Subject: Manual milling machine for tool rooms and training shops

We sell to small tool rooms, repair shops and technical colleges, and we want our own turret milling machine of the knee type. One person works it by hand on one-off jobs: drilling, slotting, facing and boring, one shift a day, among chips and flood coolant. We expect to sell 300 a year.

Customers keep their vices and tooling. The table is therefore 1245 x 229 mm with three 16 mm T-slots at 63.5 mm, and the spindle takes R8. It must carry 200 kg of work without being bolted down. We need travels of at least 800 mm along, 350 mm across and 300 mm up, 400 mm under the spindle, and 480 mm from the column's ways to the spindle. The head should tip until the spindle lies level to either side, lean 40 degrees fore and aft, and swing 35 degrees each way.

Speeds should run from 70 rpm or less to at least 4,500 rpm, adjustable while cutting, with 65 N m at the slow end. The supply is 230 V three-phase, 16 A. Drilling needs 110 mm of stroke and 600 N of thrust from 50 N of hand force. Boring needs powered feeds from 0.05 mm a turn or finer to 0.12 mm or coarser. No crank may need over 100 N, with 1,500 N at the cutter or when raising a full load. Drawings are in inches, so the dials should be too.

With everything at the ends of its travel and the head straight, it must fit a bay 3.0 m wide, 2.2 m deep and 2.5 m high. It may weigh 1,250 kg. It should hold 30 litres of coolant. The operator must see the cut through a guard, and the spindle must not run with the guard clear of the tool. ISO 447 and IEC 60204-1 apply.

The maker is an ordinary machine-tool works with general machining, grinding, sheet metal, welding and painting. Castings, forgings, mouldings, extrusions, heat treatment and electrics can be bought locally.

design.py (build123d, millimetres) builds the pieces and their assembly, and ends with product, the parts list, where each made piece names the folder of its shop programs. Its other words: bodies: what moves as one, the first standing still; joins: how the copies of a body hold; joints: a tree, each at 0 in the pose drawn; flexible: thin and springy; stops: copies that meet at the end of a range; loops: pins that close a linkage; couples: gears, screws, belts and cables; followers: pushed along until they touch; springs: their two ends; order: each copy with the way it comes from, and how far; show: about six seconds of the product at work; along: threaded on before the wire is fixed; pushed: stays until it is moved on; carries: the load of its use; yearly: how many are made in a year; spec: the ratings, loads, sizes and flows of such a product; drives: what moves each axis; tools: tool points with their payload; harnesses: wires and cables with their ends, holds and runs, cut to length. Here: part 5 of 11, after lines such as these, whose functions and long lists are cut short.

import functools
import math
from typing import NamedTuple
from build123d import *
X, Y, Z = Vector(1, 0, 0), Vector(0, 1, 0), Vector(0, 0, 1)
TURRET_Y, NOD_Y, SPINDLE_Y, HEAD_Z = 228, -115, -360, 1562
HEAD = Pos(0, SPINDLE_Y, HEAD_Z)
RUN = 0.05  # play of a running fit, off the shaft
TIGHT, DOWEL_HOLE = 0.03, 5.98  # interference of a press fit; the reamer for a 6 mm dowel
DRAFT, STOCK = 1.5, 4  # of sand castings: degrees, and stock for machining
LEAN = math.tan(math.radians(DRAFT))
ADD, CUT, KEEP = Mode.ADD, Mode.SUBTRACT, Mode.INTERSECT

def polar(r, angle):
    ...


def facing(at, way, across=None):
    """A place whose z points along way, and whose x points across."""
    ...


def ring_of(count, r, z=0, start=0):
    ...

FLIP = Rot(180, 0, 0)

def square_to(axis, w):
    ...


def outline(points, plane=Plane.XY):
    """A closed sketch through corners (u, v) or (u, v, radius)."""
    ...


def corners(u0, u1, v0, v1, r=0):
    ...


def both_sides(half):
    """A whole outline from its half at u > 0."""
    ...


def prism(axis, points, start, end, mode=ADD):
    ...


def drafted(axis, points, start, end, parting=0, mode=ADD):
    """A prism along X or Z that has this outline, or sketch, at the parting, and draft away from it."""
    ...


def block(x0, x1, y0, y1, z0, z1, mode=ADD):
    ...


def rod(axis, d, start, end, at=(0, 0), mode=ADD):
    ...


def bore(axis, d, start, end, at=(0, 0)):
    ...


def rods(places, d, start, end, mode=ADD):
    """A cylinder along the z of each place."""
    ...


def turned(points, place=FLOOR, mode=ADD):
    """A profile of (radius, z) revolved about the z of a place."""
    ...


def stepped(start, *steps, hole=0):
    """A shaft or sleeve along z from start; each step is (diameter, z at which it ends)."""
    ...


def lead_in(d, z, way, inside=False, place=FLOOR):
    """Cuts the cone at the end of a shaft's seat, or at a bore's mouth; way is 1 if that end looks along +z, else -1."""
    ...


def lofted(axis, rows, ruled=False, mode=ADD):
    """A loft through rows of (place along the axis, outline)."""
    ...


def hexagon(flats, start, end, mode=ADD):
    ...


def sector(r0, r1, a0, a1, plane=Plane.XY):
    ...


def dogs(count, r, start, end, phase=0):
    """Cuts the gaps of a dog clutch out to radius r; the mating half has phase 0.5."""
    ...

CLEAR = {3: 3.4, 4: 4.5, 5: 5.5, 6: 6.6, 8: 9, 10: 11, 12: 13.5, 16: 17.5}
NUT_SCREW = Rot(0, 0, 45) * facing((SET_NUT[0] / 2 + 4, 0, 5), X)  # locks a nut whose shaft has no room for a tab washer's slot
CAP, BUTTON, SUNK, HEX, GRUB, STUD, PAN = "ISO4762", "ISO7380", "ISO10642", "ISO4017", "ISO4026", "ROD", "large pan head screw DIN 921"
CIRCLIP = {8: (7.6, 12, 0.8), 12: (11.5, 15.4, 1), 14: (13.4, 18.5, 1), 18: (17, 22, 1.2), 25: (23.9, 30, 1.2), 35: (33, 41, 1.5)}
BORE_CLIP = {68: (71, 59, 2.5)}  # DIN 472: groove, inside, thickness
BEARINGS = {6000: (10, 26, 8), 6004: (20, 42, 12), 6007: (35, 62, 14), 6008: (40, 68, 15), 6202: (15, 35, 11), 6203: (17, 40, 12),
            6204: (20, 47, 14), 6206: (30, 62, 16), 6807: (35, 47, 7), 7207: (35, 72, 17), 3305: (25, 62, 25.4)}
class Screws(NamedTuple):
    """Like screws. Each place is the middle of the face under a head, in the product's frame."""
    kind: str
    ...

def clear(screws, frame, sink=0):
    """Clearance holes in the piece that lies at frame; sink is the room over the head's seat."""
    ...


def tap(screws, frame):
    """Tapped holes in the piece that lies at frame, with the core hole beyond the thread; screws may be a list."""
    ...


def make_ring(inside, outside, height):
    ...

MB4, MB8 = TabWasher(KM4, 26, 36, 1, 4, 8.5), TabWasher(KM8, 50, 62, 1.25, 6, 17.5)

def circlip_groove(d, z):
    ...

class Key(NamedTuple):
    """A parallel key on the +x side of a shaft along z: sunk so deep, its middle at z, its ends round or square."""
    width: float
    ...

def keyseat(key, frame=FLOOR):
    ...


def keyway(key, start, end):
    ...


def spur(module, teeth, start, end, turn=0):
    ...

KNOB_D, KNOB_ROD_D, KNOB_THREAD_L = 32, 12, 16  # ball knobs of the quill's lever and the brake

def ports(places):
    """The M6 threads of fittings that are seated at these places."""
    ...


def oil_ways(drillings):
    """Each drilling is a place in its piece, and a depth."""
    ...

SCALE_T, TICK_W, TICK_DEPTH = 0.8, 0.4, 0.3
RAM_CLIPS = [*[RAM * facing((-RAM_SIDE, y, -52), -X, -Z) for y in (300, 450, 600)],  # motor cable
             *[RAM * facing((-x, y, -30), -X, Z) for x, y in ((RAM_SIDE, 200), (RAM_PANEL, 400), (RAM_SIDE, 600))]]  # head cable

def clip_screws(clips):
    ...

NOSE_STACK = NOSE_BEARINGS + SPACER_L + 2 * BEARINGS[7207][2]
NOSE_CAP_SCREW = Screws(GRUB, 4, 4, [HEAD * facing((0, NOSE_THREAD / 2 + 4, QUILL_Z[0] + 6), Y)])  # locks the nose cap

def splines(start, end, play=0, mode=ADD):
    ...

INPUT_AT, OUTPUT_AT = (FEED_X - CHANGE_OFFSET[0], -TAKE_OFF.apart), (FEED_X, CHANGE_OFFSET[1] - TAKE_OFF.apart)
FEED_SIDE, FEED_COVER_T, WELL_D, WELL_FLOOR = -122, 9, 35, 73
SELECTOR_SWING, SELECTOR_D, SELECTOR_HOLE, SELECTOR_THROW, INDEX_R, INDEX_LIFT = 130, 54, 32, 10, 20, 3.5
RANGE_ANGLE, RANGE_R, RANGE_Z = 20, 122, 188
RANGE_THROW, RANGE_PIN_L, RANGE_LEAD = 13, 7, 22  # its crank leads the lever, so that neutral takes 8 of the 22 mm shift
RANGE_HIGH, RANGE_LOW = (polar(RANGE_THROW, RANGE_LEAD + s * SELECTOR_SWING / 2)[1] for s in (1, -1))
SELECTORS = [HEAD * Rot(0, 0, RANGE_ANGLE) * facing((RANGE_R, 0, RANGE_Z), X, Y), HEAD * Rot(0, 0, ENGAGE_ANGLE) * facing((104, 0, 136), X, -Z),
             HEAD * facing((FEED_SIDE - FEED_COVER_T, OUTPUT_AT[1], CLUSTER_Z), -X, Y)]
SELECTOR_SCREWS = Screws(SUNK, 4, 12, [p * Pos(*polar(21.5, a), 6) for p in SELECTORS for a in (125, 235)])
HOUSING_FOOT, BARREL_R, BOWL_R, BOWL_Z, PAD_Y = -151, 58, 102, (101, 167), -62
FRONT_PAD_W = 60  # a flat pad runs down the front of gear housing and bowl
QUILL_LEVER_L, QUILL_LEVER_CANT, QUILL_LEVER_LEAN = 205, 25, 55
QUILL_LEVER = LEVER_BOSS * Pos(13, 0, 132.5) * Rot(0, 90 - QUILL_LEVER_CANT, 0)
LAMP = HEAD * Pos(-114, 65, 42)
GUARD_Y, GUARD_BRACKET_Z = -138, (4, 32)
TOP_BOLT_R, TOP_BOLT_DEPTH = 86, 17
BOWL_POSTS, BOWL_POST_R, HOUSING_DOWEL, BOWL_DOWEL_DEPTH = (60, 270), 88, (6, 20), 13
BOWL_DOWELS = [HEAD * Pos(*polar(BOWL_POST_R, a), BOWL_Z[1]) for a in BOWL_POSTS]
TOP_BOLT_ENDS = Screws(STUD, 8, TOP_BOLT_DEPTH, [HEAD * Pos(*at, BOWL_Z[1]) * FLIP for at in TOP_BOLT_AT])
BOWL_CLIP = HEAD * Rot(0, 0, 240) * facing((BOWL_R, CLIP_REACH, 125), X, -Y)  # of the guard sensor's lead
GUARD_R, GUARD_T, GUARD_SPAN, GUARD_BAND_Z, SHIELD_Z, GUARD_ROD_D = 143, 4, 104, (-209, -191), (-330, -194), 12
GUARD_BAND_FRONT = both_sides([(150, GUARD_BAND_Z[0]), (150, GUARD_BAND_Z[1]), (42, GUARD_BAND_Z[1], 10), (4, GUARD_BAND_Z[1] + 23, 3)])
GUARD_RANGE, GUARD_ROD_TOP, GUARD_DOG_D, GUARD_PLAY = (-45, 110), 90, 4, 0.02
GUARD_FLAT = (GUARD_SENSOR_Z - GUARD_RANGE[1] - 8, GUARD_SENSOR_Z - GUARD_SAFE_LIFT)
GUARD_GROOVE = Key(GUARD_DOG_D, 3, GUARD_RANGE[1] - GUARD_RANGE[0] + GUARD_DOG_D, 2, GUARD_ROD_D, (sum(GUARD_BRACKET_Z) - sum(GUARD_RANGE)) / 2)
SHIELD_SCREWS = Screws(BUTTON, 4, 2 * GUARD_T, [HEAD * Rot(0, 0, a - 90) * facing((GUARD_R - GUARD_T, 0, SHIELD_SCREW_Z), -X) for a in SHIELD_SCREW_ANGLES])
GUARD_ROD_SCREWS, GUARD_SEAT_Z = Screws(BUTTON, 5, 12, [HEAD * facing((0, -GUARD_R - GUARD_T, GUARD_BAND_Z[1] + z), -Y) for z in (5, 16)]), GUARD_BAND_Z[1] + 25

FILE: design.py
def make_guard_rod():
    """The thumb screw's point runs in its groove, which keeps it square and ends its travel. Lifted above a short cutter, its flat frees the sensor."""
    with BuildPart() as bar:
        rod("Z", GUARD_ROD_D - GUARD_PLAY, GUARD_BAND_Z[1], GUARD_ROD_TOP)
        keyseat(GUARD_GROOVE, Rot(0, 0, 180))
        block(-GUARD_ROD_D, GUARD_ROD_D, GUARD_ROD_D / 2 - 2, GUARD_ROD_D, *GUARD_FLAT, CUT)
        block(-GUARD_ROD_D, GUARD_ROD_D, -GUARD_ROD_D, -GUARD_R - GUARD_Y, GUARD_BAND_Z[1], GUARD_SEAT_Z, CUT)
        rods(GUARD_ROD_SCREWS.within(HEAD * Pos(0, GUARD_Y)), GUARD_ROD_SCREWS.d, -GUARD_T - GUARD_ROD_D, 0, CUT)
    return bar.part


def make_sensor(d, length):
    """Its face lies on z = 0."""
    with BuildPart() as sensor:
        stepped(0, (d, length - 2), (d - 1.5, length))
    return sensor.part


def make_sensor_nut(d):
    with BuildPart() as nut:
        hexagon(d + 5, 0, 4)
        bore("Z", d, 0, 4)
    return nut.part


def make_guard_band():
    with BuildPart() as band:
        extrude(sector(GUARD_R, GUARD_R + GUARD_T, -90 - GUARD_SPAN, GUARD_SPAN - 90, Plane.XY.offset(GUARD_BAND_Z[0])), 50, dir=Z)
        prism("Y", GUARD_BAND_FRONT, -150, 150, KEEP)
        tap(SHIELD_SCREWS, HEAD)
        clear(GUARD_ROD_SCREWS, HEAD)
    return band.part


def make_shield():
    with BuildPart() as shield:
        extrude(sector(GUARD_R - GUARD_T, GUARD_R, -90 - GUARD_SPAN, GUARD_SPAN - 90, Plane.XY.offset(SHIELD_Z[0])), SHIELD_Z[1] - SHIELD_Z[0], dir=Z)
        clear(SHIELD_SCREWS, HEAD)
    return shield.part


def make_thumb_screw():
    with BuildPart() as screw:
        stepped(0, (GUARD_DOG_D - GUARD_PLAY, 3), (6, 15), (10, 18), (22, 24))
    return screw.part


LAMP_REACH, LAMP_DROP, LAMP_BALL = 92, 112, 10
LAMP_HEAD = LAMP * Pos(-LAMP_REACH, 0, -LAMP_DROP) * Rot(0, 0, 28) * Rot(-22, 0, 0)


def make_lamp_neck():
    with BuildPart() as neck:
        with BuildLine(Plane.XZ) as path:
            FilletPolyline((0, 0), (-LAMP_REACH, 0), (-LAMP_REACH, -LAMP_DROP), radius=55)
        with BuildSketch(Plane.YZ):
            Circle(7.5)
        sweep(path=path.line)
        with Locations((-LAMP_REACH, 0, -LAMP_DROP)):
            Sphere(LAMP_BALL)
        rod("X", 20, -14, 0)
        rod("X", 10, 0, 12)
    return neck.part


def make_lamp_head():
    with BuildPart() as head:
        turned([(0, 0), (13, 0), (30, -26, 25), (34, -50, 40), (35, -98), (30, -98), (29, -84), (0, -84)])
        turned(corners(31, 36, -40, -39), mode=CUT)  # seam of its cap
        Sphere(LAMP_BALL, mode=CUT)
    return head.part


def make_lamp_lens():
    with BuildPart() as lens:
        turned([(0, -84), (26, -84), (26, -90), (12, -94, 20), (0, -94)])
    return lens.part


# ======================================================================== Back gear
# High range, as drawn: the dogs of the pulley hub drive the spline hub. Neutral: the sleeve drops 8, and the dogs part.
# Low range: the bull gear covers its pinion's face; toothed belt (2 : 1) and gears (4.33 : 1) carry the drive, and reverse it.

GEAR_MODULE, BULL_TEETH, COUNTER_TEETH = 2, 78, 18
COUNTER_Y = GEAR_MODULE * (BULL_TEETH + COUNTER_TEETH) / 2
GEAR_CASE_Z, GEAR_CASE_R, GEAR_FLOOR, COUNTER_FOOT, PLATE_T = (BOWL_Z[1], 250), 118, 175, 179, 14
SLEEVE_D, SLEEVE_Z, HUB_BEARINGS, BULL_Z, DOG_FACE = 88, (163, 222), 186, (219, 245), (239, 245)
SLEEVE_SLOT, SLEEVE_NOTCH = SLEEVE_D / 2 + 0.4 - RANGE_PIN_L, 13

HUB_STACK = HUB_BEARINGS + 2 * BEARINGS[6008][2]
BULL_SEAT, BULL_RECESS, BULL_WEB, BULL_HUB_D = 235, 112, SLEEVE_Z[1] + 2, 54
TIMING_PITCH, TIMING_GAP, TIMING_TIP_R, TIMING_TEETH, TIMING_Z = 5, 3.1, 0.5, (36, 72), (271, 297)
PULLEY_Z, BELT_Z, TOP_BEARING = 350, (394, 422), 434
SPINDLE_PULLEY_D, MOTOR_PULLEY_D, MOTOR_Y = 100, 125, 255
TIMING_BELT_T, DRIVE_BELT_T = 2, 3
COUNTER = HEAD * Pos(0, COUNTER_Y, 0) * Rot(0, 0, -90)
# The hubs are hollow, so their keys are low. The bull gear is pressed on; its key alone would bear the 84 N m of low range at 88 N/mm2
BULL_KEY, HUB_TAB_SLOT = Key(12, 6, 16, 3.9, 40, HUB_STACK + 9, square=True), Key(MB8.tab, 3, 20, 2.7, 40, HUB_BEARINGS - 7)
TIMING_KEY, PULLEY_KEY = (Key(8, 5, 18, 3.1, 40, z) for z in (283, 400))
PULLEY_SEAT_D, HUB_SEAT_END = 39.98, GEAR_CASE_Z[1] + BEARINGS[6008][2]  # the lower bearing slides freely over the pulleys' seat, and is pressed only onto its own
HUB_SEATS = [HEAD * Pos(0, 0, z) for z in (HUB_BEARINGS, HUB_BEARINGS + BEARINGS[6008][2], GEAR_CASE_Z[1])]
COUNTER_KEY = Key(5, 5, 20, 3, 17, 282)
PLATE_TOP = GEAR_CASE_Z[1] + PLATE_T
TIMING_PULLEY = (TIMING_TEETH[0], TIMING_KEY, 48, GEAR_CASE_Z[1] + 15, PULLEY_Z, TIMING_Z[1])
COUNTER_PULLEY = (TIMING_TEETH[1], COUNTER_KEY, 24, GEAR_CASE_Z[1] + 12, TIMING_Z[1], TIMING_Z[0] - 1.5)
COUNTER_PINION, RANGE_DEPTH = (BULL_Z[0] - 22, BULL_Z[0] - 9), RANGE_R - SLEEVE_D / 2 - 0.5
RIBS, RIB_DEPTH = [sum(BELT_Z) / 2 + 2.34 * (k - 5.5) for k in range(12)], 2.05

PLATE_SCREWS = Screws(CAP, 6, 25, [HEAD * Pos(*polar(108, a), PLATE_TOP) for a in (35, 145, 225, 315)])
COUNTER_SCREW = Screws(PAN, 8, 12, [COUNTER * Pos(0, 0, TIMING_Z[1])])
BEARING_NUTS = [HEAD * Pos(0, 0, z) for z in (NOSE_STACK, TOP_BEARING + BEARINGS[6007][2])]
BEARING_NUT_SCREWS = NOSE_CAP_SCREW._replace(places=[p * NUT_SCREW for p in BEARING_NUTS])
# A retainer under the plate clamps the pulley hub's lower bearing, which so carries the hub; the upper bearing floats
HUB_RETAINER, HUB_RETAINER_SEAT, TOP_FLOAT = (61, 98, 3), HUB_SEATS[2] * FLIP, 0.5
HUB_RETAINER_SCREWS = Screws(BUTTON, 5, 12, [HUB_RETAINER_SEAT * p for p in ring_of(4, 42, HUB_RETAINER[2], 45)])
# Two dowels line up the plate on the gear housing, and two the belt housing on the plate; each place lies in its joint
CASE_DOWELS = [HEAD * Pos(0, y, GEAR_CASE_Z[1]) for y in (-115, 140)]
PLATE_DOWELS = [HEAD * Pos(x, y, PLATE_TOP) for x, y in ((122, -106), (-122, 140))]
HOUSING_DOWELS = [*[p * Pos(0, 0, -BOWL_DOWEL_DEPTH) for p in BOWL_DOWELS], *[p * Pos(0, 0, -HOUSING_DOWEL[1] / 2) for p in CASE_DOWELS + PLATE_DOWELS]]
DOWEL_SLOT = (HOUSING_DOWEL[0] + RUN, 8)  # the upper piece takes the first dowel of a pair in a hole, and the second in a slot that points at it
BOWL_SLOT_ROOF, PLATE_DOWEL_ROOM = GEAR_CASE_Z[0] + HOUSING_DOWEL[1] - BOWL_DOWEL_DEPTH + 1, HOUSING_DOWEL[1] / 2 + 1
GEAR_NIPPLE = HEAD * facing((0, COUNTER_Y + 49, sum(COUNTER_PINION) / 2), Y)
GEAR_OIL_WAY = (HEAD.inverse() * GEAR_NIPPLE, 18)
GEAR_CASE_SOCKETS = [(HEAD.inverse() * BOWL_DOWELS[0] * FLIP, HOUSING_DOWEL[0], GEAR_FLOOR + 2 - GEAR_CASE_Z[0]),
                     *[(HEAD.inverse() * p, DOWEL_HOLE, HOUSING_DOWEL[1] / 2 + 1) for p in CASE_DOWELS]]
GEAR_CASE_TAPS = [PLATE_SCREWS, TOP_BOLT_ENDS, SELECTOR_SCREWS._replace(places=SELECTOR_SCREWS.places[:2]), ports([GEAR_NIPPLE])]
# The bull gear is wider than its pinion, so that the speed sensor sees its teeth in both ranges
SPEED_SENSOR, SENSOR_SEAT, SENSOR_L = HEAD * Rot(0, 0, 145) * facing((GEAR_MODULE * (BULL_TEETH + 2) / 2 + 1, 0, BULL_Z[0] + 2), X), 35, 45
GEAR_CASE_BORES = [(HEAD.inverse() * place, *row) for place, *rows in (
    (HEAD, (SLEEVE_D, 200, GEAR_CASE_Z[0] - 15)), (COUNTER, (35, 192, COUNTER_FOOT), (28, COUNTER_FOOT, COUNTER_FOOT - 3)),
    (HEAD * Pos(*OUTPUT_AT), (WELL_D + 17, 160, GEAR_CASE_Z[0])), (SELECTORS[0], (SELECTOR_D + 6, 6, 0), (SELECTOR_HOLE, 0, 36 - RANGE_R)),
    (HEAD * Rot(0, 0, RANGE_ANGLE) * Pos(SLEEVE_D / 2 + 3, RANGE_THROW - 2), (18, 200, RANGE_Z - SELECTOR_HOLE / 2 - 1)),
    (SPEED_SENSOR, (22, SENSOR_SEAT + 5, SENSOR_SEAT)), (GEAR_NIPPLE, (14, 3, 0))) for row in rows]


def timing_d(teeth):
    return TIMING_PITCH * teeth / math.pi - 1.14


def dowel_slot(pair):
    """The corners of the slot round the second dowel of a pair, in the head's frame."""
    (first, second), (width, length) = ((HEAD.inverse() * p).position for p in pair), DOWEL_SLOT
    place = facing(second, Z, first - second)
    return [(*tuple((place * Pos(u, v)).position)[:2], r) for u, v, r in corners(-length / 2, length / 2, -width / 2, width / 2, 2.5)]


def gear_housing_core():
    low, top = GEAR_CASE_Z
    with BuildPart() as core:
        turned([(0, low - 40), (SLEEVE_D / 2 - 6, low - 40), (SLEEVE_D / 2 - STOCK, low - 14), (SLEEVE_D / 2 - STOCK, 196), (SLEEVE_D / 2 + 8, 196), (SLEEVE_D / 2 + 9, GEAR_FLOOR, 4),
                (100, GEAR_FLOOR, 4), (101, 200), (107, 206), (108, top + 3), (104, top + 30), (0, top + 30)])
        rods(PLATE_SCREWS.within(HEAD), 20, GEAR_FLOOR - PLATE_TOP, 3 - PLATE_T, CUT)
        rods(TOP_BOLT_ENDS.within(HEAD), 18, -TOP_BOLT_DEPTH - 1, 0, CUT)
        bore("Z", 56, GEAR_FLOOR, 190, (0, COUNTER_Y))
        turned([(0, 190), (29, 190, 3), (31, top + 3), (28, top + 30), (0, top + 30)], Pos(0, COUNTER_Y + 6))
    return core.part


def gear_housing_casting():
    """It parts just over the top's machined face."""
    (low, top), parting = GEAR_CASE_Z, GEAR_CASE_Z[1] + 1
    with BuildPart() as boss:
        prism("X", both_sides([(28, RANGE_Z - 28, 27), (29.5, RANGE_Z + 29), (30, parting), (29.5, top + 3)]), 104, RANGE_R + 5)
        prism("Y", [(107, RANGE_Z - 28), (RANGE_R + 1.6, RANGE_Z - 28), (RANGE_R + 3.5, parting), (RANGE_R + 3, top + 3), (105, top + 3)], -35, 35, KEEP)
    with BuildPart() as casting:
        turned([(0, low - 14), (SLEEVE_D / 2 + 10, low - 14), (SLEEVE_D / 2 + 11, low - 2.5), (102, low - 2.5), (103.5, low + 0.5), (110, low + 0.5, 3), (112, 196),
                (GEAR_CASE_R - 1.4, 198, 2), (GEAR_CASE_R, parting), (GEAR_CASE_R - 0.5, top + 3), (0, top + 3)])
        turned([(0, low + 0.5), (42, low + 0.5, 6), (46, parting), (45.5, top + 3), (0, top + 3)], Pos(0, COUNTER_Y + 6))
        turned([(0, low - 2.5), (WELL_D / 2 + 5, low - 2.5), (WELL_D / 2 + 6, 202), (0, 202)], Pos(*OUTPUT_AT))
        drafted("Z", corners(-FRONT_PAD_W / 2, FRONT_PAD_W / 2, -122, -90, 4), low + 3, top + 3, parting)
        add(boss.part, rotation=(0, 0, RANGE_ANGLE))
        add(gear_housing_core(), mode=CUT)
    return casting.part


def make_gear_housing():
    low, top = GEAR_CASE_Z
    with BuildPart() as case:
        add(gear_housing_casting())
        block(-160, 160, -160, 160, low - 12, top, KEEP)
        turned(corners(SLEEVE_D / 2 + 8, BOWL_R + 3, low - 15, low), mode=CUT)
        for place, d, start, end in GEAR_CASE_BORES:
            rods([place], d, start, end, CUT)
        rods([HEAD.inverse() * SPEED_SENSOR], 12, 0, SENSOR_SEAT, CUT)
        for place, d, depth in GEAR_CASE_SOCKETS:
            rods([place], d, -depth, 0, CUT)
        prism("Z", dowel_slot(BOWL_DOWELS), low, BOWL_SLOT_ROOF, CUT)
        oil_ways([GEAR_OIL_WAY])
        tap(GEAR_CASE_TAPS, HEAD)
    return case.part


def make_gear_sleeve():
    """Holds the spline hub's bearings between its shoulder and a circlip; the range crank's pin shifts it by its slot."""
    level, (groove, _, t) = RANGE_Z + RANGE_HIGH, BORE_CLIP[68]
    with BuildPart() as sleeve:
        stepped(SLEEVE_Z[0], (SLEEVE_D - RUN, SLEEVE_Z[1]), hole=63)
        bore("Z", 68, HUB_BEARINGS, SLEEVE_Z[1])
        bore("Z", groove, HUB_STACK - 0.15, HUB_STACK + t)
        block(SLEEVE_SLOT, 50, -30, 30, level - 4, level + 4, CUT)
        with Locations(Rot(0, 0, -RANGE_ANGLE) * Pos(0, -35, SLEEVE_Z[0])):  # clears the feed's take-off
            Box(SLEEVE_D, 40, 2 * SLEEVE_NOTCH, mode=CUT)
    return sleeve.part


def make_spline_hub():
    with BuildPart() as hub:
        stepped(HUB_BEARINGS - 12, (40, BULL_SEAT), (52, DOG_FACE[1]))
        lead_in(40, HUB_BEARINGS - 12, -1)
        splines(SLEEVE_Z[0] - 20, DOG_FACE[1], RUN, CUT)
        bore("Z", 32, *DOG_FACE)
        dogs(6, 26, *DOG_FACE)
        keyseat(BULL_KEY)
        keyseat(HUB_TAB_SLOT)
    return hub.part


def make_bull_gear():
    with BuildPart() as gear:
        spur(GEAR_MODULE, BULL_TEETH, *BULL_Z)
        bore("Z", BULL_RECESS, BULL_Z[0], BULL_WEB)
        bore("Z", BULL_RECESS, BULL_SEAT, BULL_Z[1])
        stepped(HUB_STACK, (48, HUB_STACK + 1), (BULL_HUB_D, BULL_WEB))
        bore("Z", 40 - TIGHT, HUB_STACK, BULL_SEAT)
        lead_in(40 - TIGHT, BULL_SEAT, 1, inside=True)
        keyway(BULL_KEY, HUB_STACK, BULL_SEAT)
    return gear.part


def make_hub_retainer():
    with BuildPart() as retainer:
        add(make_ring(*HUB_RETAINER))
        clear(HUB_RETAINER_SCREWS, HUB_RETAINER_SEAT)
    return retainer.part


def make_countershaft():
    with BuildPart() as shaft:
        stepped(COUNTER_FOOT, (15, COUNTER_FOOT + 11), (21, GEAR_CASE_Z[1]), (17, TIMING_Z[1] - 1))
        spur(GEAR_MODULE, COUNTER_TEETH, *COUNTER_PINION)
        keyseat(COUNTER_KEY)
        tap(COUNTER_SCREW, COUNTER)
    return shaft.part


def make_pulley_hub():
    with BuildPart() as hub:
        stepped(DOG_FACE[0] + 0.2, (52, GEAR_CASE_Z[1] - 1), (48, GEAR_CASE_Z[1]), (40, HUB_SEAT_END), (PULLEY_SEAT_D, TOP_BEARING - 1), (35, TOP_BEARING + 23), hole=29)
        lead_in(PULLEY_SEAT_D, TOP_BEARING - 1, 1)
        lead_in(35, TOP_BEARING + 23, 1)
        dogs(6, 26, DOG_FACE[0], DOG_FACE[1] + 0.2, phase=0.5)
        keyseat(TIMING_KEY)
        keyseat(PULLEY_KEY)
    return hub.part


def timing_blank(teeth, key, hub, start, end, flange):
    """Its hub runs from start to end. One pulley has its flange under the belt, the other over it."""
    d = timing_d(teeth)
    with BuildPart() as blank:
        rod("Z", d, *TIMING_Z)
        rod("Z", d + 7, flange, flange + 1.5)
        rod("Z", hub, start, end)
        bore("Z", key.shaft, start, end)
    return blank.part


def timing_gaps(teeth):
    return ring_of(teeth, timing_d(teeth) / 2 - 0.55)


def timing_rim(teeth):
    """The tips are rounded for the roots of the belt's teeth."""
    with BuildSketch() as rim:
        Circle(timing_d(teeth) / 2)
        with Locations(*timing_gaps(teeth)):
            Circle(TIMING_GAP / 2, mode=CUT)
        fillet(rim.vertices(), TIMING_TIP_R)
    return rim.sketch


def make_timing_pulley(teeth, key, hub, start, end, flange):
    """HTD 5M."""
    with BuildPart() as pulley:
        add(timing_blank(teeth, key, hub, start, end, flange))
        with BuildSketch(Plane.XY.offset(TIMING_Z[0])):
            Circle(timing_d(teeth))
            add(timing_rim(teeth), mode=CUT)
        extrude(amount=TIMING_Z[1] - TIMING_Z[0], mode=CUT)
        keyway(key, start, end)
    return pulley.part


def make_belt(d0, d1, apart, thickness, z0, z1):
    """Round a pulley at the origin and one further along y."""
    lean = math.degrees(math.asin((d0 - d1) / 2 / apart))
    with BuildPart() as belt:
        for grow, mode in ((thickness, ADD), (0, CUT)):
            r0, r1 = d0 / 2 + grow, d1 / 2 + grow
            (x0, y0), (x1, y1) = polar(r0, lean), polar(r1, lean)
            with BuildSketch(Plane.XY.offset(z0)):
                with BuildLine():
                    ThreePointArc((-x0, y0), (0, -r0), (x0, y0))
                    Line((x0, y0), (x1, apart + y1))
                    ThreePointArc((x1, apart + y1), (0, apart + r1), (-x1, apart + y1))
                    Line((-x1, apart + y1), (-x0, y0))
                make_face()
            extrude(amount=z1 - z0, mode=mode)
    return belt.part


def ribs(d):
    """Twelve PJ grooves."""
    for z in RIBS:
        turned([(d / 2, z - 0.95), (d / 2 - RIB_DEPTH, z - 0.2), (d / 2 - RIB_DEPTH, z + 0.2), (d / 2, z + 0.95)], mode=CUT)


def make_spindle_pulley():
    """Its lower part is the brake's drum."""
    with BuildPart() as pulley:
        stepped(PULLEY_Z, (SPINDLE_PULLEY_D, BELT_Z[1] + 4), (52, TOP_BEARING - 1), (43.5, TOP_BEARING), hole=40)
        ribs(SPINDLE_PULLEY_D)
        keyway(PULLEY_KEY, PULLEY_Z, TOP_BEARING)
    return pulley.part


def make_motor_pulley():
    with BuildPart() as pulley:
        stepped(HOUSING_TOP - 61, (MOTOR_PULLEY_D, BELT_Z[1] + 4), (50, HOUSING_TOP), hole=28)
        ribs(MOTOR_PULLEY_D)
        keyway(MOTOR_KEY, HOUSING_TOP - 61, HOUSING_TOP)
    return pulley.part


# ======================================================================== Belt housing and motor

HOUSING_TOP, HOUSING_PARTING, HOUSING_FRONT, HOUSING_WALL, HOUSING_ROOF, VENT_X = 450, 370, -145, 7, 16, 138
PLATE_HALF, PLATE_BACK, PLATE_UNDERSIDE, PLATE_SEATS = 135, 192, GEAR_CASE_Z[1] + 1, [((0, 0), 6008, 60), ((0, COUNTER_Y), 6203, 34)]
# Rows up the belt housing: z, half width, front
HOUSING_ROWS = [(PLATE_TOP - 33, 133.5, -141.5), (HOUSING_PARTING, 137, HOUSING_FRONT), (HOUSING_TOP + 2.5, 129, -141)]
MOTOR = HEAD * Pos(0, MOTOR_Y, HOUSING_TOP) * Rot(0, 0, 90)
MOTOR_D, COWL_D, COWL_Z, MOTOR_H = 216, 230, 168, 244
MOTOR_BOX, MOTOR_BOX_FACE = 96, facing((0, 150, 102), Y, X)  # terminal box
MOTOR_GLAND = MOTOR * MOTOR_BOX_FACE * facing((MOTOR_BOX / 2, 0, -18), X, Y)
MOTOR_KEY = Key(8, 7, 50, 4, 28, -30)
VENT_W, VENT_H, VENT_CORNER, LOUVRE, LOUVRES = 250, 92, 6, (84, 13, 5.5), [(x, y) for y in (-23, 0, 23) for x in (-54, 54)]
VENTS = [HEAD * facing((s * VENT_X, 92, 360), s * X, s * Y) for s in (1, -1)]
# Ribs inside the wall feed the pads of the vent covers and of the panel from the roof: x, y and the lower end of each
PAD_RIBS = [(117, VENT_X, -39, -17, 400), (124, VENT_X, -37, -19, 320), (117, VENT_X, 201, 223, 398), (86, 110, HOUSING_FRONT, -129, 362)]
SIDE_LEAN = math.degrees(math.atan2(HOUSING_ROWS[1][1] - HOUSING_ROWS[2][1], HOUSING_ROWS[2][0] - HOUSING_PARTING))
CABLE_CLIPS = [*RAM_CLIPS, HEAD * facing((-HOUSING_ROWS[1][1], 280, HOUSING_PARTING), -X, Z) * Rot(0, SIDE_LEAN, 0) * Pos(8, 0)]
LEAD_CLIPS = [*[HEAD * facing((x, y, PLATE_UNDERSIDE), -Z, way) for x, y, way in ((-126, -55, -Y), (-70, -134, Y))], BOWL_CLIP]  # lamp and guard sensor
CLIP_SCREWS = clip_screws(CABLE_CLIPS + LEAD_CLIPS)

HOUSING_SCREWS = Screws(CAP, 8, 25, [HEAD * facing((s * 117, y, GEAR_CASE_Z[1] + 8.5), -Z) for s in (-1, 1) for y in (-126, 160)])
MOTOR_SEATS = [MOTOR * p for p in ring_of(4, 215 / 2, 14, 45)]
# The motor slides so far each way to fit and tension the belt: its spigot and the square necks of its studs run in slots of the roof
MOTOR_SLIDE, MOTOR_STUD_L, SPIGOT_SLOT, STUD_SLOT = 10, 45, (180.5, 4.5), 12.5
MOTOR_STUDS = [Pos(p.position.X, p.position.Y, HEAD_Z + HOUSING_TOP - HOUSING_ROOF) for p in MOTOR_SEATS]
MOTOR_SLOTS = [(corners(x - w / 2, x + w / 2, y - w / 2 - MOTOR_SLIDE - more, y + w / 2 + MOTOR_SLIDE + more, r), HOUSING_TOP - depth)
               for places, w, depth, r, more in (([MOTOR], *SPIGOT_SLOT, 90, 0), (MOTOR_STUDS, STUD_SLOT, HOUSING_ROOF + 1, 4, 3))
               for x, y, _ in ((HEAD.inverse() * p).position for p in places)]
MOTOR_BOX_SCREWS = Screws(BUTTON, 4, 10, [MOTOR * MOTOR_BOX_FACE * p for p in ring_of(4, 60, 2, 45)])
MOTOR_PULLEY_SCREW = Screws(HEX, 10, 20, [MOTOR * Pos(0, 0, -64) * FLIP])
TOP_CAP_SCREWS = Screws(CAP, 6, 20, [HEAD * p for p in ring_of(3, 44, HOUSING_TOP + 8, 90)])
VENT_SCREWS = Screws(BUTTON, 5, 10, [p * Pos(u * (VENT_W / 2 - 8), v * (VENT_H / 2 - 8), 1.5) for p in VENTS for u in (-1, 1) for v in (-1, 1)])


def housing_section(z, half, front, wall=0):
    return outline(both_sides([(half - wall, front + wall, 12 - wall), (half - wall, MOTOR_Y + half - wall, 90 - wall)]), Plane.XY.offset(z))


def housing_side(wall, low, top):
    """Seen from the side, the underside rises toward the motor."""
    heel = PLATE_BACK - 2 * wall
    return [(-200, low), (heel - 2, low), (heel, PLATE_TOP), (300 - wall, 340 + wall, 30), (420, 352 + wall), (420, top), (-200, top)]


def belt_housing_core():
    with BuildPart() as core:
        loft([housing_section(*row, HOUSING_WALL) for row in HOUSING_ROWS], ruled=True)
        prism("X", housing_side(HOUSING_WALL, PLATE_TOP - 30, HOUSING_TOP - HOUSING_ROOF), -150, 150, KEEP)
        rods(HOUSING_SCREWS.within(HEAD), 28, -45, -2.5, CUT)
        rods([HEAD.inverse() * p for p in PLATE_DOWELS], 20, -3, 22, CUT)
        for x0, x1, y0, y1, low in PAD_RIBS:
            for s in (-1, 1):
                prism("Z", corners(s * x0, s * x1, y0, y1, 4), low, HOUSING_TOP, CUT)
        for vent in (Plane(HEAD.inverse() * p) for p in VENTS):
            extrude(outline(corners(16 - VENT_W / 2, VENT_W / 2 - 16, 10 - VENT_H / 2, VENT_H / 2 - 10, 10), vent), 20, both=True)
    return core.part


def belt_housing_casting():
    _, y, z = (HEAD.inverse() * VENTS[0]).position
    with BuildPart() as casting:
        loft([housing_section(*row) for row in HOUSING_ROWS], ruled=True)
        fillet(casting.edges().group_by(Axis.Z)[-1], 9)
        prism("X", housing_side(0, PLATE_TOP - 3, 500), -150, 150, KEEP)
        lofted("Z", [(level, corners(-half, half, front, -138)) for level, half, front in ((366, 76, -144), (HOUSING_PARTING, 79, -148), (440, 77, -146))], ruled=True)  # raised name panel
        for s in (-1, 1):  # pads of the vent covers and of the panel
            drafted("Z", corners(*sorted((s * 120, s * (VENT_X + 3.5))), y - VENT_W / 2 - 1.5, y + VENT_W / 2 + 1.5), z - VENT_H / 2, z + VENT_H / 2, HOUSING_PARTING)
            drafted("Z", corners(s * 98 - 17, s * 98 + 17, HOUSING_FRONT - 4.5, -137), PLATE_TOP - 3, HOUSING_PARTING + 2, HOUSING_PARTING)
        add(belt_housing_core(), mode=CUT)
    return casting.part


def belt_housing_taps():
    return [HOUSING_SCREWS, TOP_CAP_SCREWS, VENT_SCREWS, PANEL_SCREWS, clip_screws(CABLE_CLIPS[-1:])]


def make_belt_housing():
    with BuildPart() as housing:
        add(belt_housing_casting())
        block(-VENT_X, VENT_X, -200, 420, PLATE_TOP, HOUSING_TOP, KEEP)
        for s in (-1, 1):
            block(s * 80, s * VENT_X, -160, HOUSING_FRONT, PLATE_TOP, HOUSING_TOP, CUT)
        bore("Z", 72, 400, HOUSING_TOP)
        bore("Z", 140, 400, HOUSING_TOP, (0, MOTOR_Y))
        for points, floor in MOTOR_SLOTS:
            prism("Z", points, floor, HOUSING_TOP, CUT)
        for at, d in ((BRAKE_AT, BRAKE_D), (BRAKE_ANCHOR, ANCHOR_D)):
            bore("Z", d, 400, HOUSING_TOP, at)
        rods([HEAD.inverse() * PLATE_DOWELS[0]], HOUSING_DOWEL[0], 0, PLATE_DOWEL_ROOM, CUT)
        prism("Z", dowel_slot(PLATE_DOWELS), PLATE_TOP, PLATE_TOP + PLATE_DOWEL_ROOM, CUT)
        rods([HEAD.inverse() * BRAKE * Pos(0, -BRAKE_COIL_R)], BRAKE_WIRE + 0.2, 400, HOUSING_TOP, CUT)
        rods([HEAD.inverse() * BRAKE_STOP], DOWEL_HOLE, -10, 15, CUT)
        tap(belt_housing_taps(), HEAD)
    return housing.part


def housing_plate_casting():
    """The pad under it lies on the gear housing."""
    low = GEAR_CASE_Z[1]
    with BuildPart() as casting:
        drafted("Z", corners(-PLATE_HALF, PLATE_HALF, HOUSING_FRONT + 1, PLATE_BACK, 12), PLATE_UNDERSIDE, PLATE_TOP + 2, PLATE_TOP + 0.5)
        turned([(0, PLATE_TOP), (42, PLATE_TOP), (41, PLATE_TOP + 4), (0, PLATE_TOP + 4)])
        for r, y in ((GEAR_CASE_R, 0), (46, COUNTER_Y + 6)):
            turned([(0, low - 2), (r - 0.5, low - 2), (r, low + 1), (0, low + 1)], Pos(0, y))
    return casting.part


def make_housing_plate():
    low = GEAR_CASE_Z[1]
    with BuildPart() as plate:
        add(housing_plate_casting())
        split(bisect_by=Plane.XY.offset(low))
        turned(corners(43, 300, PLATE_TOP, PLATE_TOP + 5), mode=CUT)
        for at, number, lip in PLATE_SEATS:
            bore("Z", BEARINGS[number][1], low, low + BEARINGS[number][2], at)
            bore("Z", lip, low, PLATE_TOP + 4, at)
        for at, d in ((BRAKE_AT, BRAKE_D), (BRAKE_ANCHOR, ANCHOR_D)):
            bore("Z", d, PLATE_TOP - 11, PLATE_TOP, at)
        rods([HEAD.inverse() * CASE_DOWELS[0]], HOUSING_DOWEL[0], 0, PLATE_T, CUT)
        prism("Z", dowel_slot(CASE_DOWELS), low, PLATE_TOP, CUT)
        rods([HEAD.inverse() * p for p in PLATE_DOWELS], DOWEL_HOLE, -PLATE_T, 0, CUT)
        clear(PLATE_SCREWS, HEAD)
        clear(HOUSING_SCREWS, HEAD, sink=9)
        tap([CLIP_SCREWS, HUB_RETAINER_SCREWS], HEAD)
    return plate.part


def make_top_cap():
    """Holds the upper bearing and shrouds the drawbar."""
    z = HOUSING_TOP
    with BuildPart() as cap:
        turned([(31, TOP_BEARING), (36 - RUN / 2, TOP_BEARING), (36 - RUN / 2, z), (52, z), (52, z + 8), (35, z + 8), (35, z + 14), (29, z + 18), (29, z + 80, 2),
                (16, z + 80), (16, z + 9), (27.5, z + 9), (27.5, TOP_BEARING + 14 + TOP_FLOAT), (31, TOP_BEARING + 14 + TOP_FLOAT)])
        clear(TOP_CAP_SCREWS, HEAD)
    return cap.part


def make_vent_cover():
    """Six louvres, open downward."""
    (length, width, height), t = LOUVRE, SHEET
    with BuildPart() as hood:
        prism("X", [(-width / 2, -t), (width / 2, -t), (width / 2, 0), (-width / 2, height)], -length / 2, length / 2)
        prism("Y", both_sides([(length / 2, -t), (length / 2, 0), (length / 2 - height, height)]), -width, width, KEEP)
    with BuildPart() as cover:
        prism("Z", corners(-VENT_W / 2, VENT_W / 2, -VENT_H / 2, VENT_H / 2, VENT_CORNER), 0, t)
        add([Pos(x, y, t) * hood.part for x, y in LOUVRES])
        add([Pos(x, y, 0) * hood.part for x, y in LOUVRES], mode=CUT)
        clear(VENT_SCREWS, VENTS[0])
    return cover.part


def make_motor():
    """IEC 100 B5 flange on z = 0, smooth shell, terminal box toward +y."""
    with BuildPart() as motor:
        turned([(30, -4), (90, -4), (90, 0), (125, 0), (125, 14, 3), (88, 14), (88, 38), (MOTOR_D / 2, 46), (MOTOR_D / 2, COWL_Z + 20), (0, COWL_Z + 20), (0, 60), (17.55, 60), (17.55, 2), (30, 2)])
        for half, r, depth, mode in ((MOTOR_BOX / 2, 4, 56, ADD), (MOTOR_BOX / 2 - SHEET, 24, 38, CUT)):
            extrude(outline(corners(-half, half, -half, half, r), Plane(MOTOR_BOX_FACE)), depth, dir=-Y, mode=mode)
        rods([MOTOR.inverse() * MOTOR_GLAND], 16.3, -3, 0, CUT)
        rods(MOTOR_BOX_SCREWS.within(MOTOR), 4, -14, 0, CUT)
        rods([MOTOR.inverse() * p for p in MOTOR_SEATS], 14.5, -20, 0, CUT)
    return motor.part


def make_motor_stud():
    """Cup head bolt M12 with a square neck; it stands on its head."""
    with BuildPart() as stud:
        turned([(0, -6.5), (7, -6, 12), (15, -1), (15, 0), (6, 0), (6, MOTOR_STUD_L - 1), (5, MOTOR_STUD_L), (0, MOTOR_STUD_L)])
        block(-6.1, 6.1, -6.1, 6.1, 0, 8)
    return stud.part


def make_motor_box_lid():
    half = MOTOR_BOX / 2
    with BuildPart() as lid:
        prism("Z", corners(-half, half, -half, half, 4), 0, 2)
        clear(MOTOR_BOX_SCREWS, MOTOR * MOTOR_BOX_FACE)
    return lid.part


def make_motor_cowl():
    with BuildPart() as cowl:
        r = COWL_D / 2
        turned([(r - 1.5, COWL_Z), (r, COWL_Z), (r, MOTOR_H, 6), (0, MOTOR_H), (0, MOTOR_H - 1.5), (r - 1.5, MOTOR_H - 1.5, 4.5), (r - 1.5, COWL_Z + 14),
                (MOTOR_D / 2, COWL_Z + 14), (MOTOR_D / 2, COWL_Z + 12), (r - 1.5, COWL_Z + 12)])
        rods([p for k in (2, 3, 4, 5) for p in ring_of(6 * k, 18 * k)], 11, MOTOR_H - 2, MOTOR_H, CUT)  # air inlet
    return cowl.part


def make_motor_shaft():
    with BuildPart() as shaft:
        stepped(-60, (28, 0), (35, 59.9))
        keyseat(MOTOR_KEY)
        bore("Z", 10, -60, -38)
    return shaft.part


# ======================================================================== Spindle brake
# The handle turns an eccentric in the tail of the shoe, which swings on its anchor: 100 N hold the spindle with 30 N m or more, either way.

BRAKE_AT, BRAKE_ANCHOR, BRAKE_D, BRAKE_SWING, BRAKE_Z, BRAKE_ARC, LINING_T = (-75, 55), (-75, -50), 18, 20, (354, 380), (150, 210), 3
BRAKE_CAM_D, BRAKE_THROW, BRAKE_COIL_R, BRAKE_WIRE, BRAKE_TURNS = 34, 5, 13, 2, 12
ANCHOR_D, BRAKE_HEAD_D, BRAKE_HEAD_H, BRAKE_PIN_SIZE = 14, 30, 26, (4, 26)
# The handle reaches out past the housing's left side, and hangs down beside it
BRAKE_REACH, BRAKE_DROP, BRAKE_BEND = 125, 140, 30
BRAKE_CLIP_Z, ANCHOR_CLIP_Z = HOUSING_TOP - HOUSING_ROOF - RUN - CIRCLIP[BRAKE_D][2], BRAKE_Z[1] + 0.1
BRAKE, ANCHOR = HEAD * Pos(*BRAKE_AT) * Rot(0, 0, -BRAKE_SWING), HEAD * Pos(*BRAKE_ANCHOR)
BRAKE_CAM = BRAKE * Pos(0, -BRAKE_THROW)
SHOE_SWING = (BRAKE_CAM.position - ANCHOR.position).get_angle(Y)
BRAKE_SHOE = ANCHOR * Rot(0, 0, SHOE_SWING) * Pos(*BRAKE_ANCHOR).inverse()  # centred on the spindle when it is on
BRAKE_PIN = BRAKE * facing((0, BRAKE_CAM_D / 2 - BRAKE_THROW - BRAKE_PIN_SIZE[1], BRAKE_Z[0] - 6), Y)  # square to the shoe's force, where the shaft isn't stressed
BRAKE_HANDLE = BRAKE * Pos(0, 0, HOUSING_TOP + BRAKE_HEAD_H / 2) * Rot(0, 0, 180)
BRAKE_HANDLE_PIN, BRAKE_KNOB = BRAKE_HANDLE * Pos(-6, 0, -BRAKE_HEAD_H / 2), Pos(BRAKE_REACH, 0, -BRAKE_DROP) * FLIP
BALL_KNOBS = [QUILL_LEVER * Pos(0, 0, QUILL_LEVER_L), BRAKE_HANDLE * BRAKE_KNOB]
BRAKE_STOP = BRAKE * Pos(-22, KNOB_ROD_D / 2 + 3 + RUN, HOUSING_TOP - 14)


def brake_shoe_plan():
    r, (x, y), (_, heel) = SPINDLE_PULLEY_D / 2 + LINING_T, BRAKE_AT, BRAKE_ANCHOR
    with BuildSketch() as plan:
        add(outline([(x - 26, y + 22, 22), (x - 14, heel - 14, 12), (x + 12, heel - 14, 12), *[polar(r, a) for a in BRAKE_ARC[::-1]], (x + 25, y + 22, 22)]))
        Circle(r, mode=CUT)
        with Locations((x, y - BRAKE_THROW)):
            SlotOverall(BRAKE_CAM_D + 6, BRAKE_CAM_D, rotation=90, mode=CUT)
    return plan.sketch


def make_brake_shoe():
    with BuildPart() as shoe:
        extrude(Pos(0, 0, BRAKE_Z[0]) * brake_shoe_plan(), BRAKE_Z[1] - BRAKE_Z[0], dir=Z)
        bore("Z", ANCHOR_D, *BRAKE_Z, BRAKE_ANCHOR)
    return shoe.part


def make_brake_cam():
    """Its origin lies on its own middle, beside the shaft."""
    with BuildPart() as cam:
        rod("Z", BRAKE_CAM_D - RUN, BRAKE_Z[0] - 12, BRAKE_Z[1])
        bore("Z", BRAKE_D, BRAKE_Z[0] - 12, BRAKE_Z[1], (0, BRAKE_THROW))
        bore("Z", BRAKE_WIRE + 0.2, BRAKE_Z[1] - 6, BRAKE_Z[1], (0, BRAKE_THROW - BRAKE_COIL_R))
        rods([BRAKE_CAM.inverse() * BRAKE_PIN], BRAKE_PIN_SIZE[0], -10, 28, CUT)
    return cam.part


def make_brake_anchor():
    """Pressed into the plate; the housing's roof steadies its top."""
    with BuildPart() as anchor:
        stepped(PLATE_TOP - 10, (ANCHOR_D + TIGHT, PLATE_TOP), (19, BRAKE_Z[0]), (ANCHOR_D - RUN, HOUSING_TOP))
        circlip_groove(ANCHOR_D, ANCHOR_CLIP_Z)
    return anchor.part


def make_brake_lining():
    r = SPINDLE_PULLEY_D / 2
    with BuildPart() as lining:
        extrude(sector(r, r + LINING_T, *BRAKE_ARC, Plane.XY.offset(BRAKE_Z[0])), BRAKE_Z[1] - BRAKE_Z[0], dir=Z)
    return lining.part


def brake_shaft_blank():
    with BuildPart() as blank:
        stepped(PLATE_TOP - 10, (BRAKE_D - RUN, HOUSING_TOP + RUN), (BRAKE_HEAD_D, HOUSING_TOP + BRAKE_HEAD_H))
        chamfer(blank.edges().group_by(Axis.Z)[0] + blank.edges().group_by(Axis.Z)[-1], 1)
        circlip_groove(BRAKE_D, BRAKE_CLIP_Z)
    return blank.part


def make_brake_shaft():
    """100 N on the handle give 1.7 kN on the eccentric, and bend it with 110 N/mm2."""
    with BuildPart() as shaft:
        add(brake_shaft_blank())
        bore("X", KNOB_ROD_D, -BRAKE_HEAD_D, BRAKE_HEAD_D, (0, HOUSING_TOP + BRAKE_HEAD_H / 2))
        rods([BRAKE.inverse() * p for p in (BRAKE_PIN, BRAKE_HANDLE_PIN)], BRAKE_PIN_SIZE[0], -1, BRAKE_PIN_SIZE[1], CUT)
    return shaft.part


def make_brake_handle():
    """Its origin lies on the shaft's axis; a pin through its tail keeps it in the head."""
    with BuildPart() as handle:
        with BuildLine(Plane.XZ) as path:
            FilletPolyline((-BRAKE_HEAD_D / 2, 0), (BRAKE_REACH, 0), (BRAKE_REACH, -BRAKE_DROP), radius=BRAKE_BEND)
        with BuildSketch(Plane.YZ.offset(-BRAKE_HEAD_D / 2)):
            Circle(KNOB_ROD_D / 2)
        sweep(path=path.line)
        rods([BRAKE_HANDLE.inverse() * BRAKE_HANDLE_PIN], BRAKE_PIN_SIZE[0], 0, BRAKE_HEAD_H, CUT)
    return handle.part


def make_brake_spring():
    """A torsion spring with an axial leg in the eccentric and one in the housing's roof."""
    low, high = BRAKE_Z[1] + 3, HOUSING_TOP - HOUSING_ROOF - 3
    with BuildPart() as spring:
        coil = Edge.make_helix((high - low) / BRAKE_TURNS, high - low, BRAKE_COIL_R, center=(0, 0, low))
        with BuildSketch(Plane(coil @ 0, z_dir=coil % 0)):
            Circle(BRAKE_WIRE / 2)
        sweep(path=coil, is_frenet=True)
        for start, end in ((low - 9, low + 1.5), (high - 1.5, high + 10)):
            rod("Z", BRAKE_WIRE + 0.2, start, end, (BRAKE_COIL_R, 0))
    return spring.part


# ======================================================================== Head panel

SHEET, CABLE_D = 1.5, 9
PANEL_X, PANEL_Z, PANEL_LEAN, PANEL_WALL = (-172, 128), (263, 363), 6, 5
PANEL_W, PANEL_H = PANEL_X[1] - PANEL_X[0], PANEL_Z[1] - PANEL_Z[0]
PANEL = HEAD * facing((sum(PANEL_X) / 2, -205, sum(PANEL_Z) / 2), -Y, X) * Rot(PANEL_LEAN, 0, 0)  # under the face; y is up
DISPLAY, DISPLAY_W, DISPLAY_H = PANEL * Pos(-85, 4, 0), 92, 40
SPEED_DIAL, DIRECTION_SWITCH = PANEL * Pos(-2, -8, 0), PANEL * Pos(92, -20, SHEET)
PANEL_GLAND, *LEAD_GLANDS = (HEAD * facing((-152, HOUSING_FRONT, z), Y, X) for z in (341, 319, 301, 283))  # head cable, speed sensor, lamp, guard sensor

PANEL_SCREWS = Screws(CAP, 5, 12, [HEAD * facing((x, HOUSING_FRONT - PANEL_WALL, z), -Y) for x in (-98, 98) for z in (290, 338)])
PANEL_FACE_SCREWS = Screws(BUTTON, 4, 10, [PANEL * Pos(u * (PANEL_W / 2 - 7), v * (PANEL_H / 2 - 7), SHEET) for u in (-1, 1) for v in (-1, 1)])
DISPLAY_POSTS = [DISPLAY * Pos(u * (DISPLAY_W / 2 + 5), v * (DISPLAY_H / 2 + 5), 0) for u in (-1, 1) for v in (-1, 1)]
WINDOW_T, POST_L, BOARD_T = 2, 12, 1.6
DISPLAY_SCREWS = Screws(BUTTON, 3, 8, [p * Pos(0, 0, SHEET) for p in DISPLAY_POSTS])
BOARD_SCREWS = Screws(BUTTON, 3, 6, [p * Pos(0, 0, -WINDOW_T - POST_L - BOARD_T) * FLIP for p in DISPLAY_POSTS])


def panel_housing_casting():
    """It parts behind its back."""
    (x0, x1), (z0, z1), back, more = PANEL_X, PANEL_Z, facing((0, HOUSING_FRONT, 0), -Y, X), 60 * LEAN
    inset = PANEL_WALL + more
    with BuildPart() as room:
        extrude(outline(corners(x0 + inset, x1 - inset, z0 + inset, z1 - inset, 22), Plane.XY.offset(PANEL_WALL + 1.5)), 70, taper=-DRAFT)
        fillet(room.edges().group_by(Axis.Z)[0], 3)
    with BuildPart() as casting:
        drafted("Z", corners(x0 - more, x1 + more, z0 - more, z1 + more, 4 + more), -2.5, 75, -1)
        split(bisect_by=Plane((HEAD * back).inverse() * PANEL).offset(2.5), keep=Keep.BOTTOM)
        add(room.part, mode=CUT)
    return back * casting.part


def make_panel_housing():
    with BuildPart() as housing:
        add(panel_housing_casting())
        split(bisect_by=square_to("Y", HOUSING_FRONT))
        split(bisect_by=Plane(HEAD.inverse() * PANEL), keep=Keep.BOTTOM)
        for places, d in (([PANEL_GLAND], 16), (LEAD_GLANDS, 12)):
            rods([HEAD.inverse() * p for p in places], d, -10, 0, CUT)
        clear(PANEL_SCREWS, HEAD, sink=3)
        tap(PANEL_FACE_SCREWS, HEAD)
    return housing.part

def make_panel_face():
    dial, window = PANEL.inverse() * SPEED_DIAL, Plane(PANEL.inverse() * DISPLAY)
    with BuildPart() as face:
        prism("Z", corners(-PANEL_W / 2, PANEL_W / 2, -PANEL_H / 2, PANEL_H / 2, 4), 0, SHEET)
        extrude(outline(corners(-DISPLAY_W / 2, DISPLAY_W / 2, -DISPLAY_H / 2, DISPLAY_H / 2, 2), window), SHEET, dir=Z, mode=CUT)
        rods([dial], 8.3, 0, SHEET, CUT)
        rods([PANEL.inverse() * DIRECTION_SWITCH], 22.3, -SHEET, 0, CUT)
        with Locations(*[dial * Rot(0, 0, -60 + 30 * k) * Pos(21, 0, SHEET) for k in range(11)]):
            Box(6, TICK_W, 2 * TICK_DEPTH, mode=CUT)
        clear(PANEL_FACE_SCREWS, PANEL)
        clear(DISPLAY_SCREWS, PANEL)
    return face.part


def make_display_plate(thickness):
    """The outline that the window and the board share."""
    with BuildPart() as plate:
        prism("Z", corners(-DISPLAY_W / 2 - 10, DISPLAY_W / 2 + 10, -DISPLAY_H / 2 - 10, DISPLAY_H / 2 + 10, 5), 0, thickness)
        rods([DISPLAY.inverse() * p for p in DISPLAY_POSTS], CLEAR[3], 0, thickness, CUT)
    return plate.part


def make_display_post():
    with BuildPart() as post:
        hexagon(5.5, 0, POST_L)
        bore("Z", 3, 0, POST_L)
    return post.part


def make_potentiometer():
    with BuildPart() as body:
        stepped(-10, (24, 0), (8, 8))
        block(-8, 8, -22, -10, -3, -2)
        bore("Z", 6.05, -4, 8)
    return body.part


def make_potentiometer_nut():
    with BuildPart() as nut:
        hexagon(11, 0, 2)
        bore("Z", 8, 0, 2)
    return nut.part


def make_speed_knob():
    with BuildPart() as knob:
        turned([(7, 4), (15, 4), (15, 7), (12, 8), (11, 22, 2), (0, 22), (0, 19), (3, 19), (3, 9), (7, 9)])
        block(-0.5, 0.5, 3, 12, 21.5, 22, CUT)
    return knob.part


# ======================================================================== 22 mm controls
# z = 0 is the panel's front.

def make_control_body():
    with BuildPart() as body:
        turned([(0, -45), (10, -45), (10, -16), (11, -16), (11, 0), (14.75, 0), (14.75, 9, 1.5), (9.05, 9), (9.05, -8), (0, -8)])
    return body.part


def make_push_cap():
    with BuildPart() as cap:
        turned([(0, -4), (9, -4), (9, 13, 2), (0, 13)])
    return cap.part


def make_stop_head():
    with BuildPart() as head:
        turned([(0, -3), (9, -3), (9, 20), (20, 20, 1.5), (20, 36, 8), (0, 36)])
    return head.part


def make_switch_handle():
    with BuildPart() as handle:
        stepped(-7.9, (18, 9.1), (23, 12))
        prism("Z", corners(-3.5, 3.5, -13, 14, 3), 12, 25)
    return handle.part


def make_pilot_lamp():
    with BuildPart() as lamp:
        turned([(0, -40), (10, -40), (10, -16), (11, -16), (11, 0), (14.75, 0), (14.75, 13, 6), (0, 13)])
    return lamp.part


def make_gland(d, cable):
    cap, height = 0.56 * (d + 3), 13 + 0.75 * d
    with BuildPart() as gland:
        rod("Z", d, -8, 0)
        hexagon(d + 3, 0, 3.5)
        turned([(0, 3.5), (0.72 * cap, 3.5), (0.72 * cap, 5.5), (cap, 5.5), (cap, height - 6), (0.72 * cap, height), (0, height)])
        bore("Z", cable, -8, height)
    return gland.part


def make_gland_nut():
    with BuildPart() as nut:
        hexagon(22, 0, 5)
        bore("Z", 16, 0, 5)
    return nut.part


def make_clinch_nut():
    with BuildPart() as nut:
        stepped(-0.9, (CLINCH_HOLE, 0), (6.3, 1.5), hole=3)
    return nut.part


# ======================================================================== Sheet boxes
# A box lies on its back and is open toward +z. Back, top and bottom are one sheet; the two sides are welded in.

BEND, CLINCH_HOLE = 2 * SHEET, 4.2


def folded(span, depth, lip=0):
    """The section of a channel whose edges turn in by lip."""
    half, t = span / 2, SHEET
    rim = [(half, depth, BEND), (half - lip, depth), (half - lip, depth - t), (half - t, depth - t, t)] if lip else [(half, depth), (half - t, depth)]
    return both_sides([(half, 0, BEND), *rim, (half - t, t, t)])


def box_sides(frame, width):
    return [frame * facing((s * width / 2, 0, 0), -s * X, Z) for s in (-1, 1)]


def box_side(height, depth, lip, inset):
    """It lies on its outer face, with its lip at x = depth; the lip is shorter by inset at each end."""
    shoulder, t = depth - BEND - SHEET, SHEET
    prism("Z", [(0, -height / 2, BEND), (shoulder, -height / 2), (shoulder, height / 2), (0, height / 2, BEND)], 0, t)
    prism("Y", [(shoulder, 0), (depth, 0, BEND), (depth, lip), (depth - t, lip), (depth - t, t, t), (shoulder, t)], inset - height / 2, height / 2 - inset)


def clinch_holes(places, frame):
    rods([frame.inverse() * p for p in places], CLINCH_HOLE, -SHEET, 0, CUT)


# ======================================================================== Pendant

ARM_PAD_X, ARM_PIVOT_X, ARM_Y, ARM_Z, ARM_D, ARM_L, ARM_FLAT = 172, 202, 90, 1368, 25, 468, 8
ARM_SWING, ARM_STOP_R, ARM_STOP_PIN, ARM_SLOT_DEPTH = 45, 13, (6, 16), 7  # the arm's pin runs in a slot of the bracket
ARM_NOSE = [(ARM_PAD_X + 12 - ARM_PIVOT_X, -19, 6.5), (19, -19, 18), (19, 19, 18), (ARM_PAD_X + 12 - ARM_PIVOT_X, 19, 6.5)]
ARM = Pos(ARM_PIVOT_X, ARM_Y, ARM_Z)
ARM_STOP = ARM * Pos(ARM_STOP_R, 0, 0.5 - ARM_FLAT - ARM_SLOT_DEPTH)
ARM_BRACKETS = [ARM, Pos(-ARM_PIVOT_X, ARM_Y, ARM_Z) * Rot(0, 0, 180)]  # the left one is for a readout's arm
PENDANT_W, PENDANT_H, PENDANT_D, PENDANT_TURN, CLAMP_H = 150, 168, 146, -20, 34
PENDANT_CLAMP = ARM * Pos(238, 0, 0)
PENDANT = PENDANT_CLAMP * Pos(-10, 0, CLAMP_H + PENDANT_H / 2) * Rot(0, 0, PENDANT_TURN) * facing((0, PENDANT_D / 2, 0), -Y, X)  # its back; y is up
PENDANT_FACE = PENDANT * Pos(0, 0, PENDANT_D)
PILOT_LAMP, START_BUTTON, STOP_BUTTON = (PENDANT_FACE * Pos(x, -52, SHEET) for x in (-47, -12, 38))
STOP_COLLAR = (22.3, 54, 1)
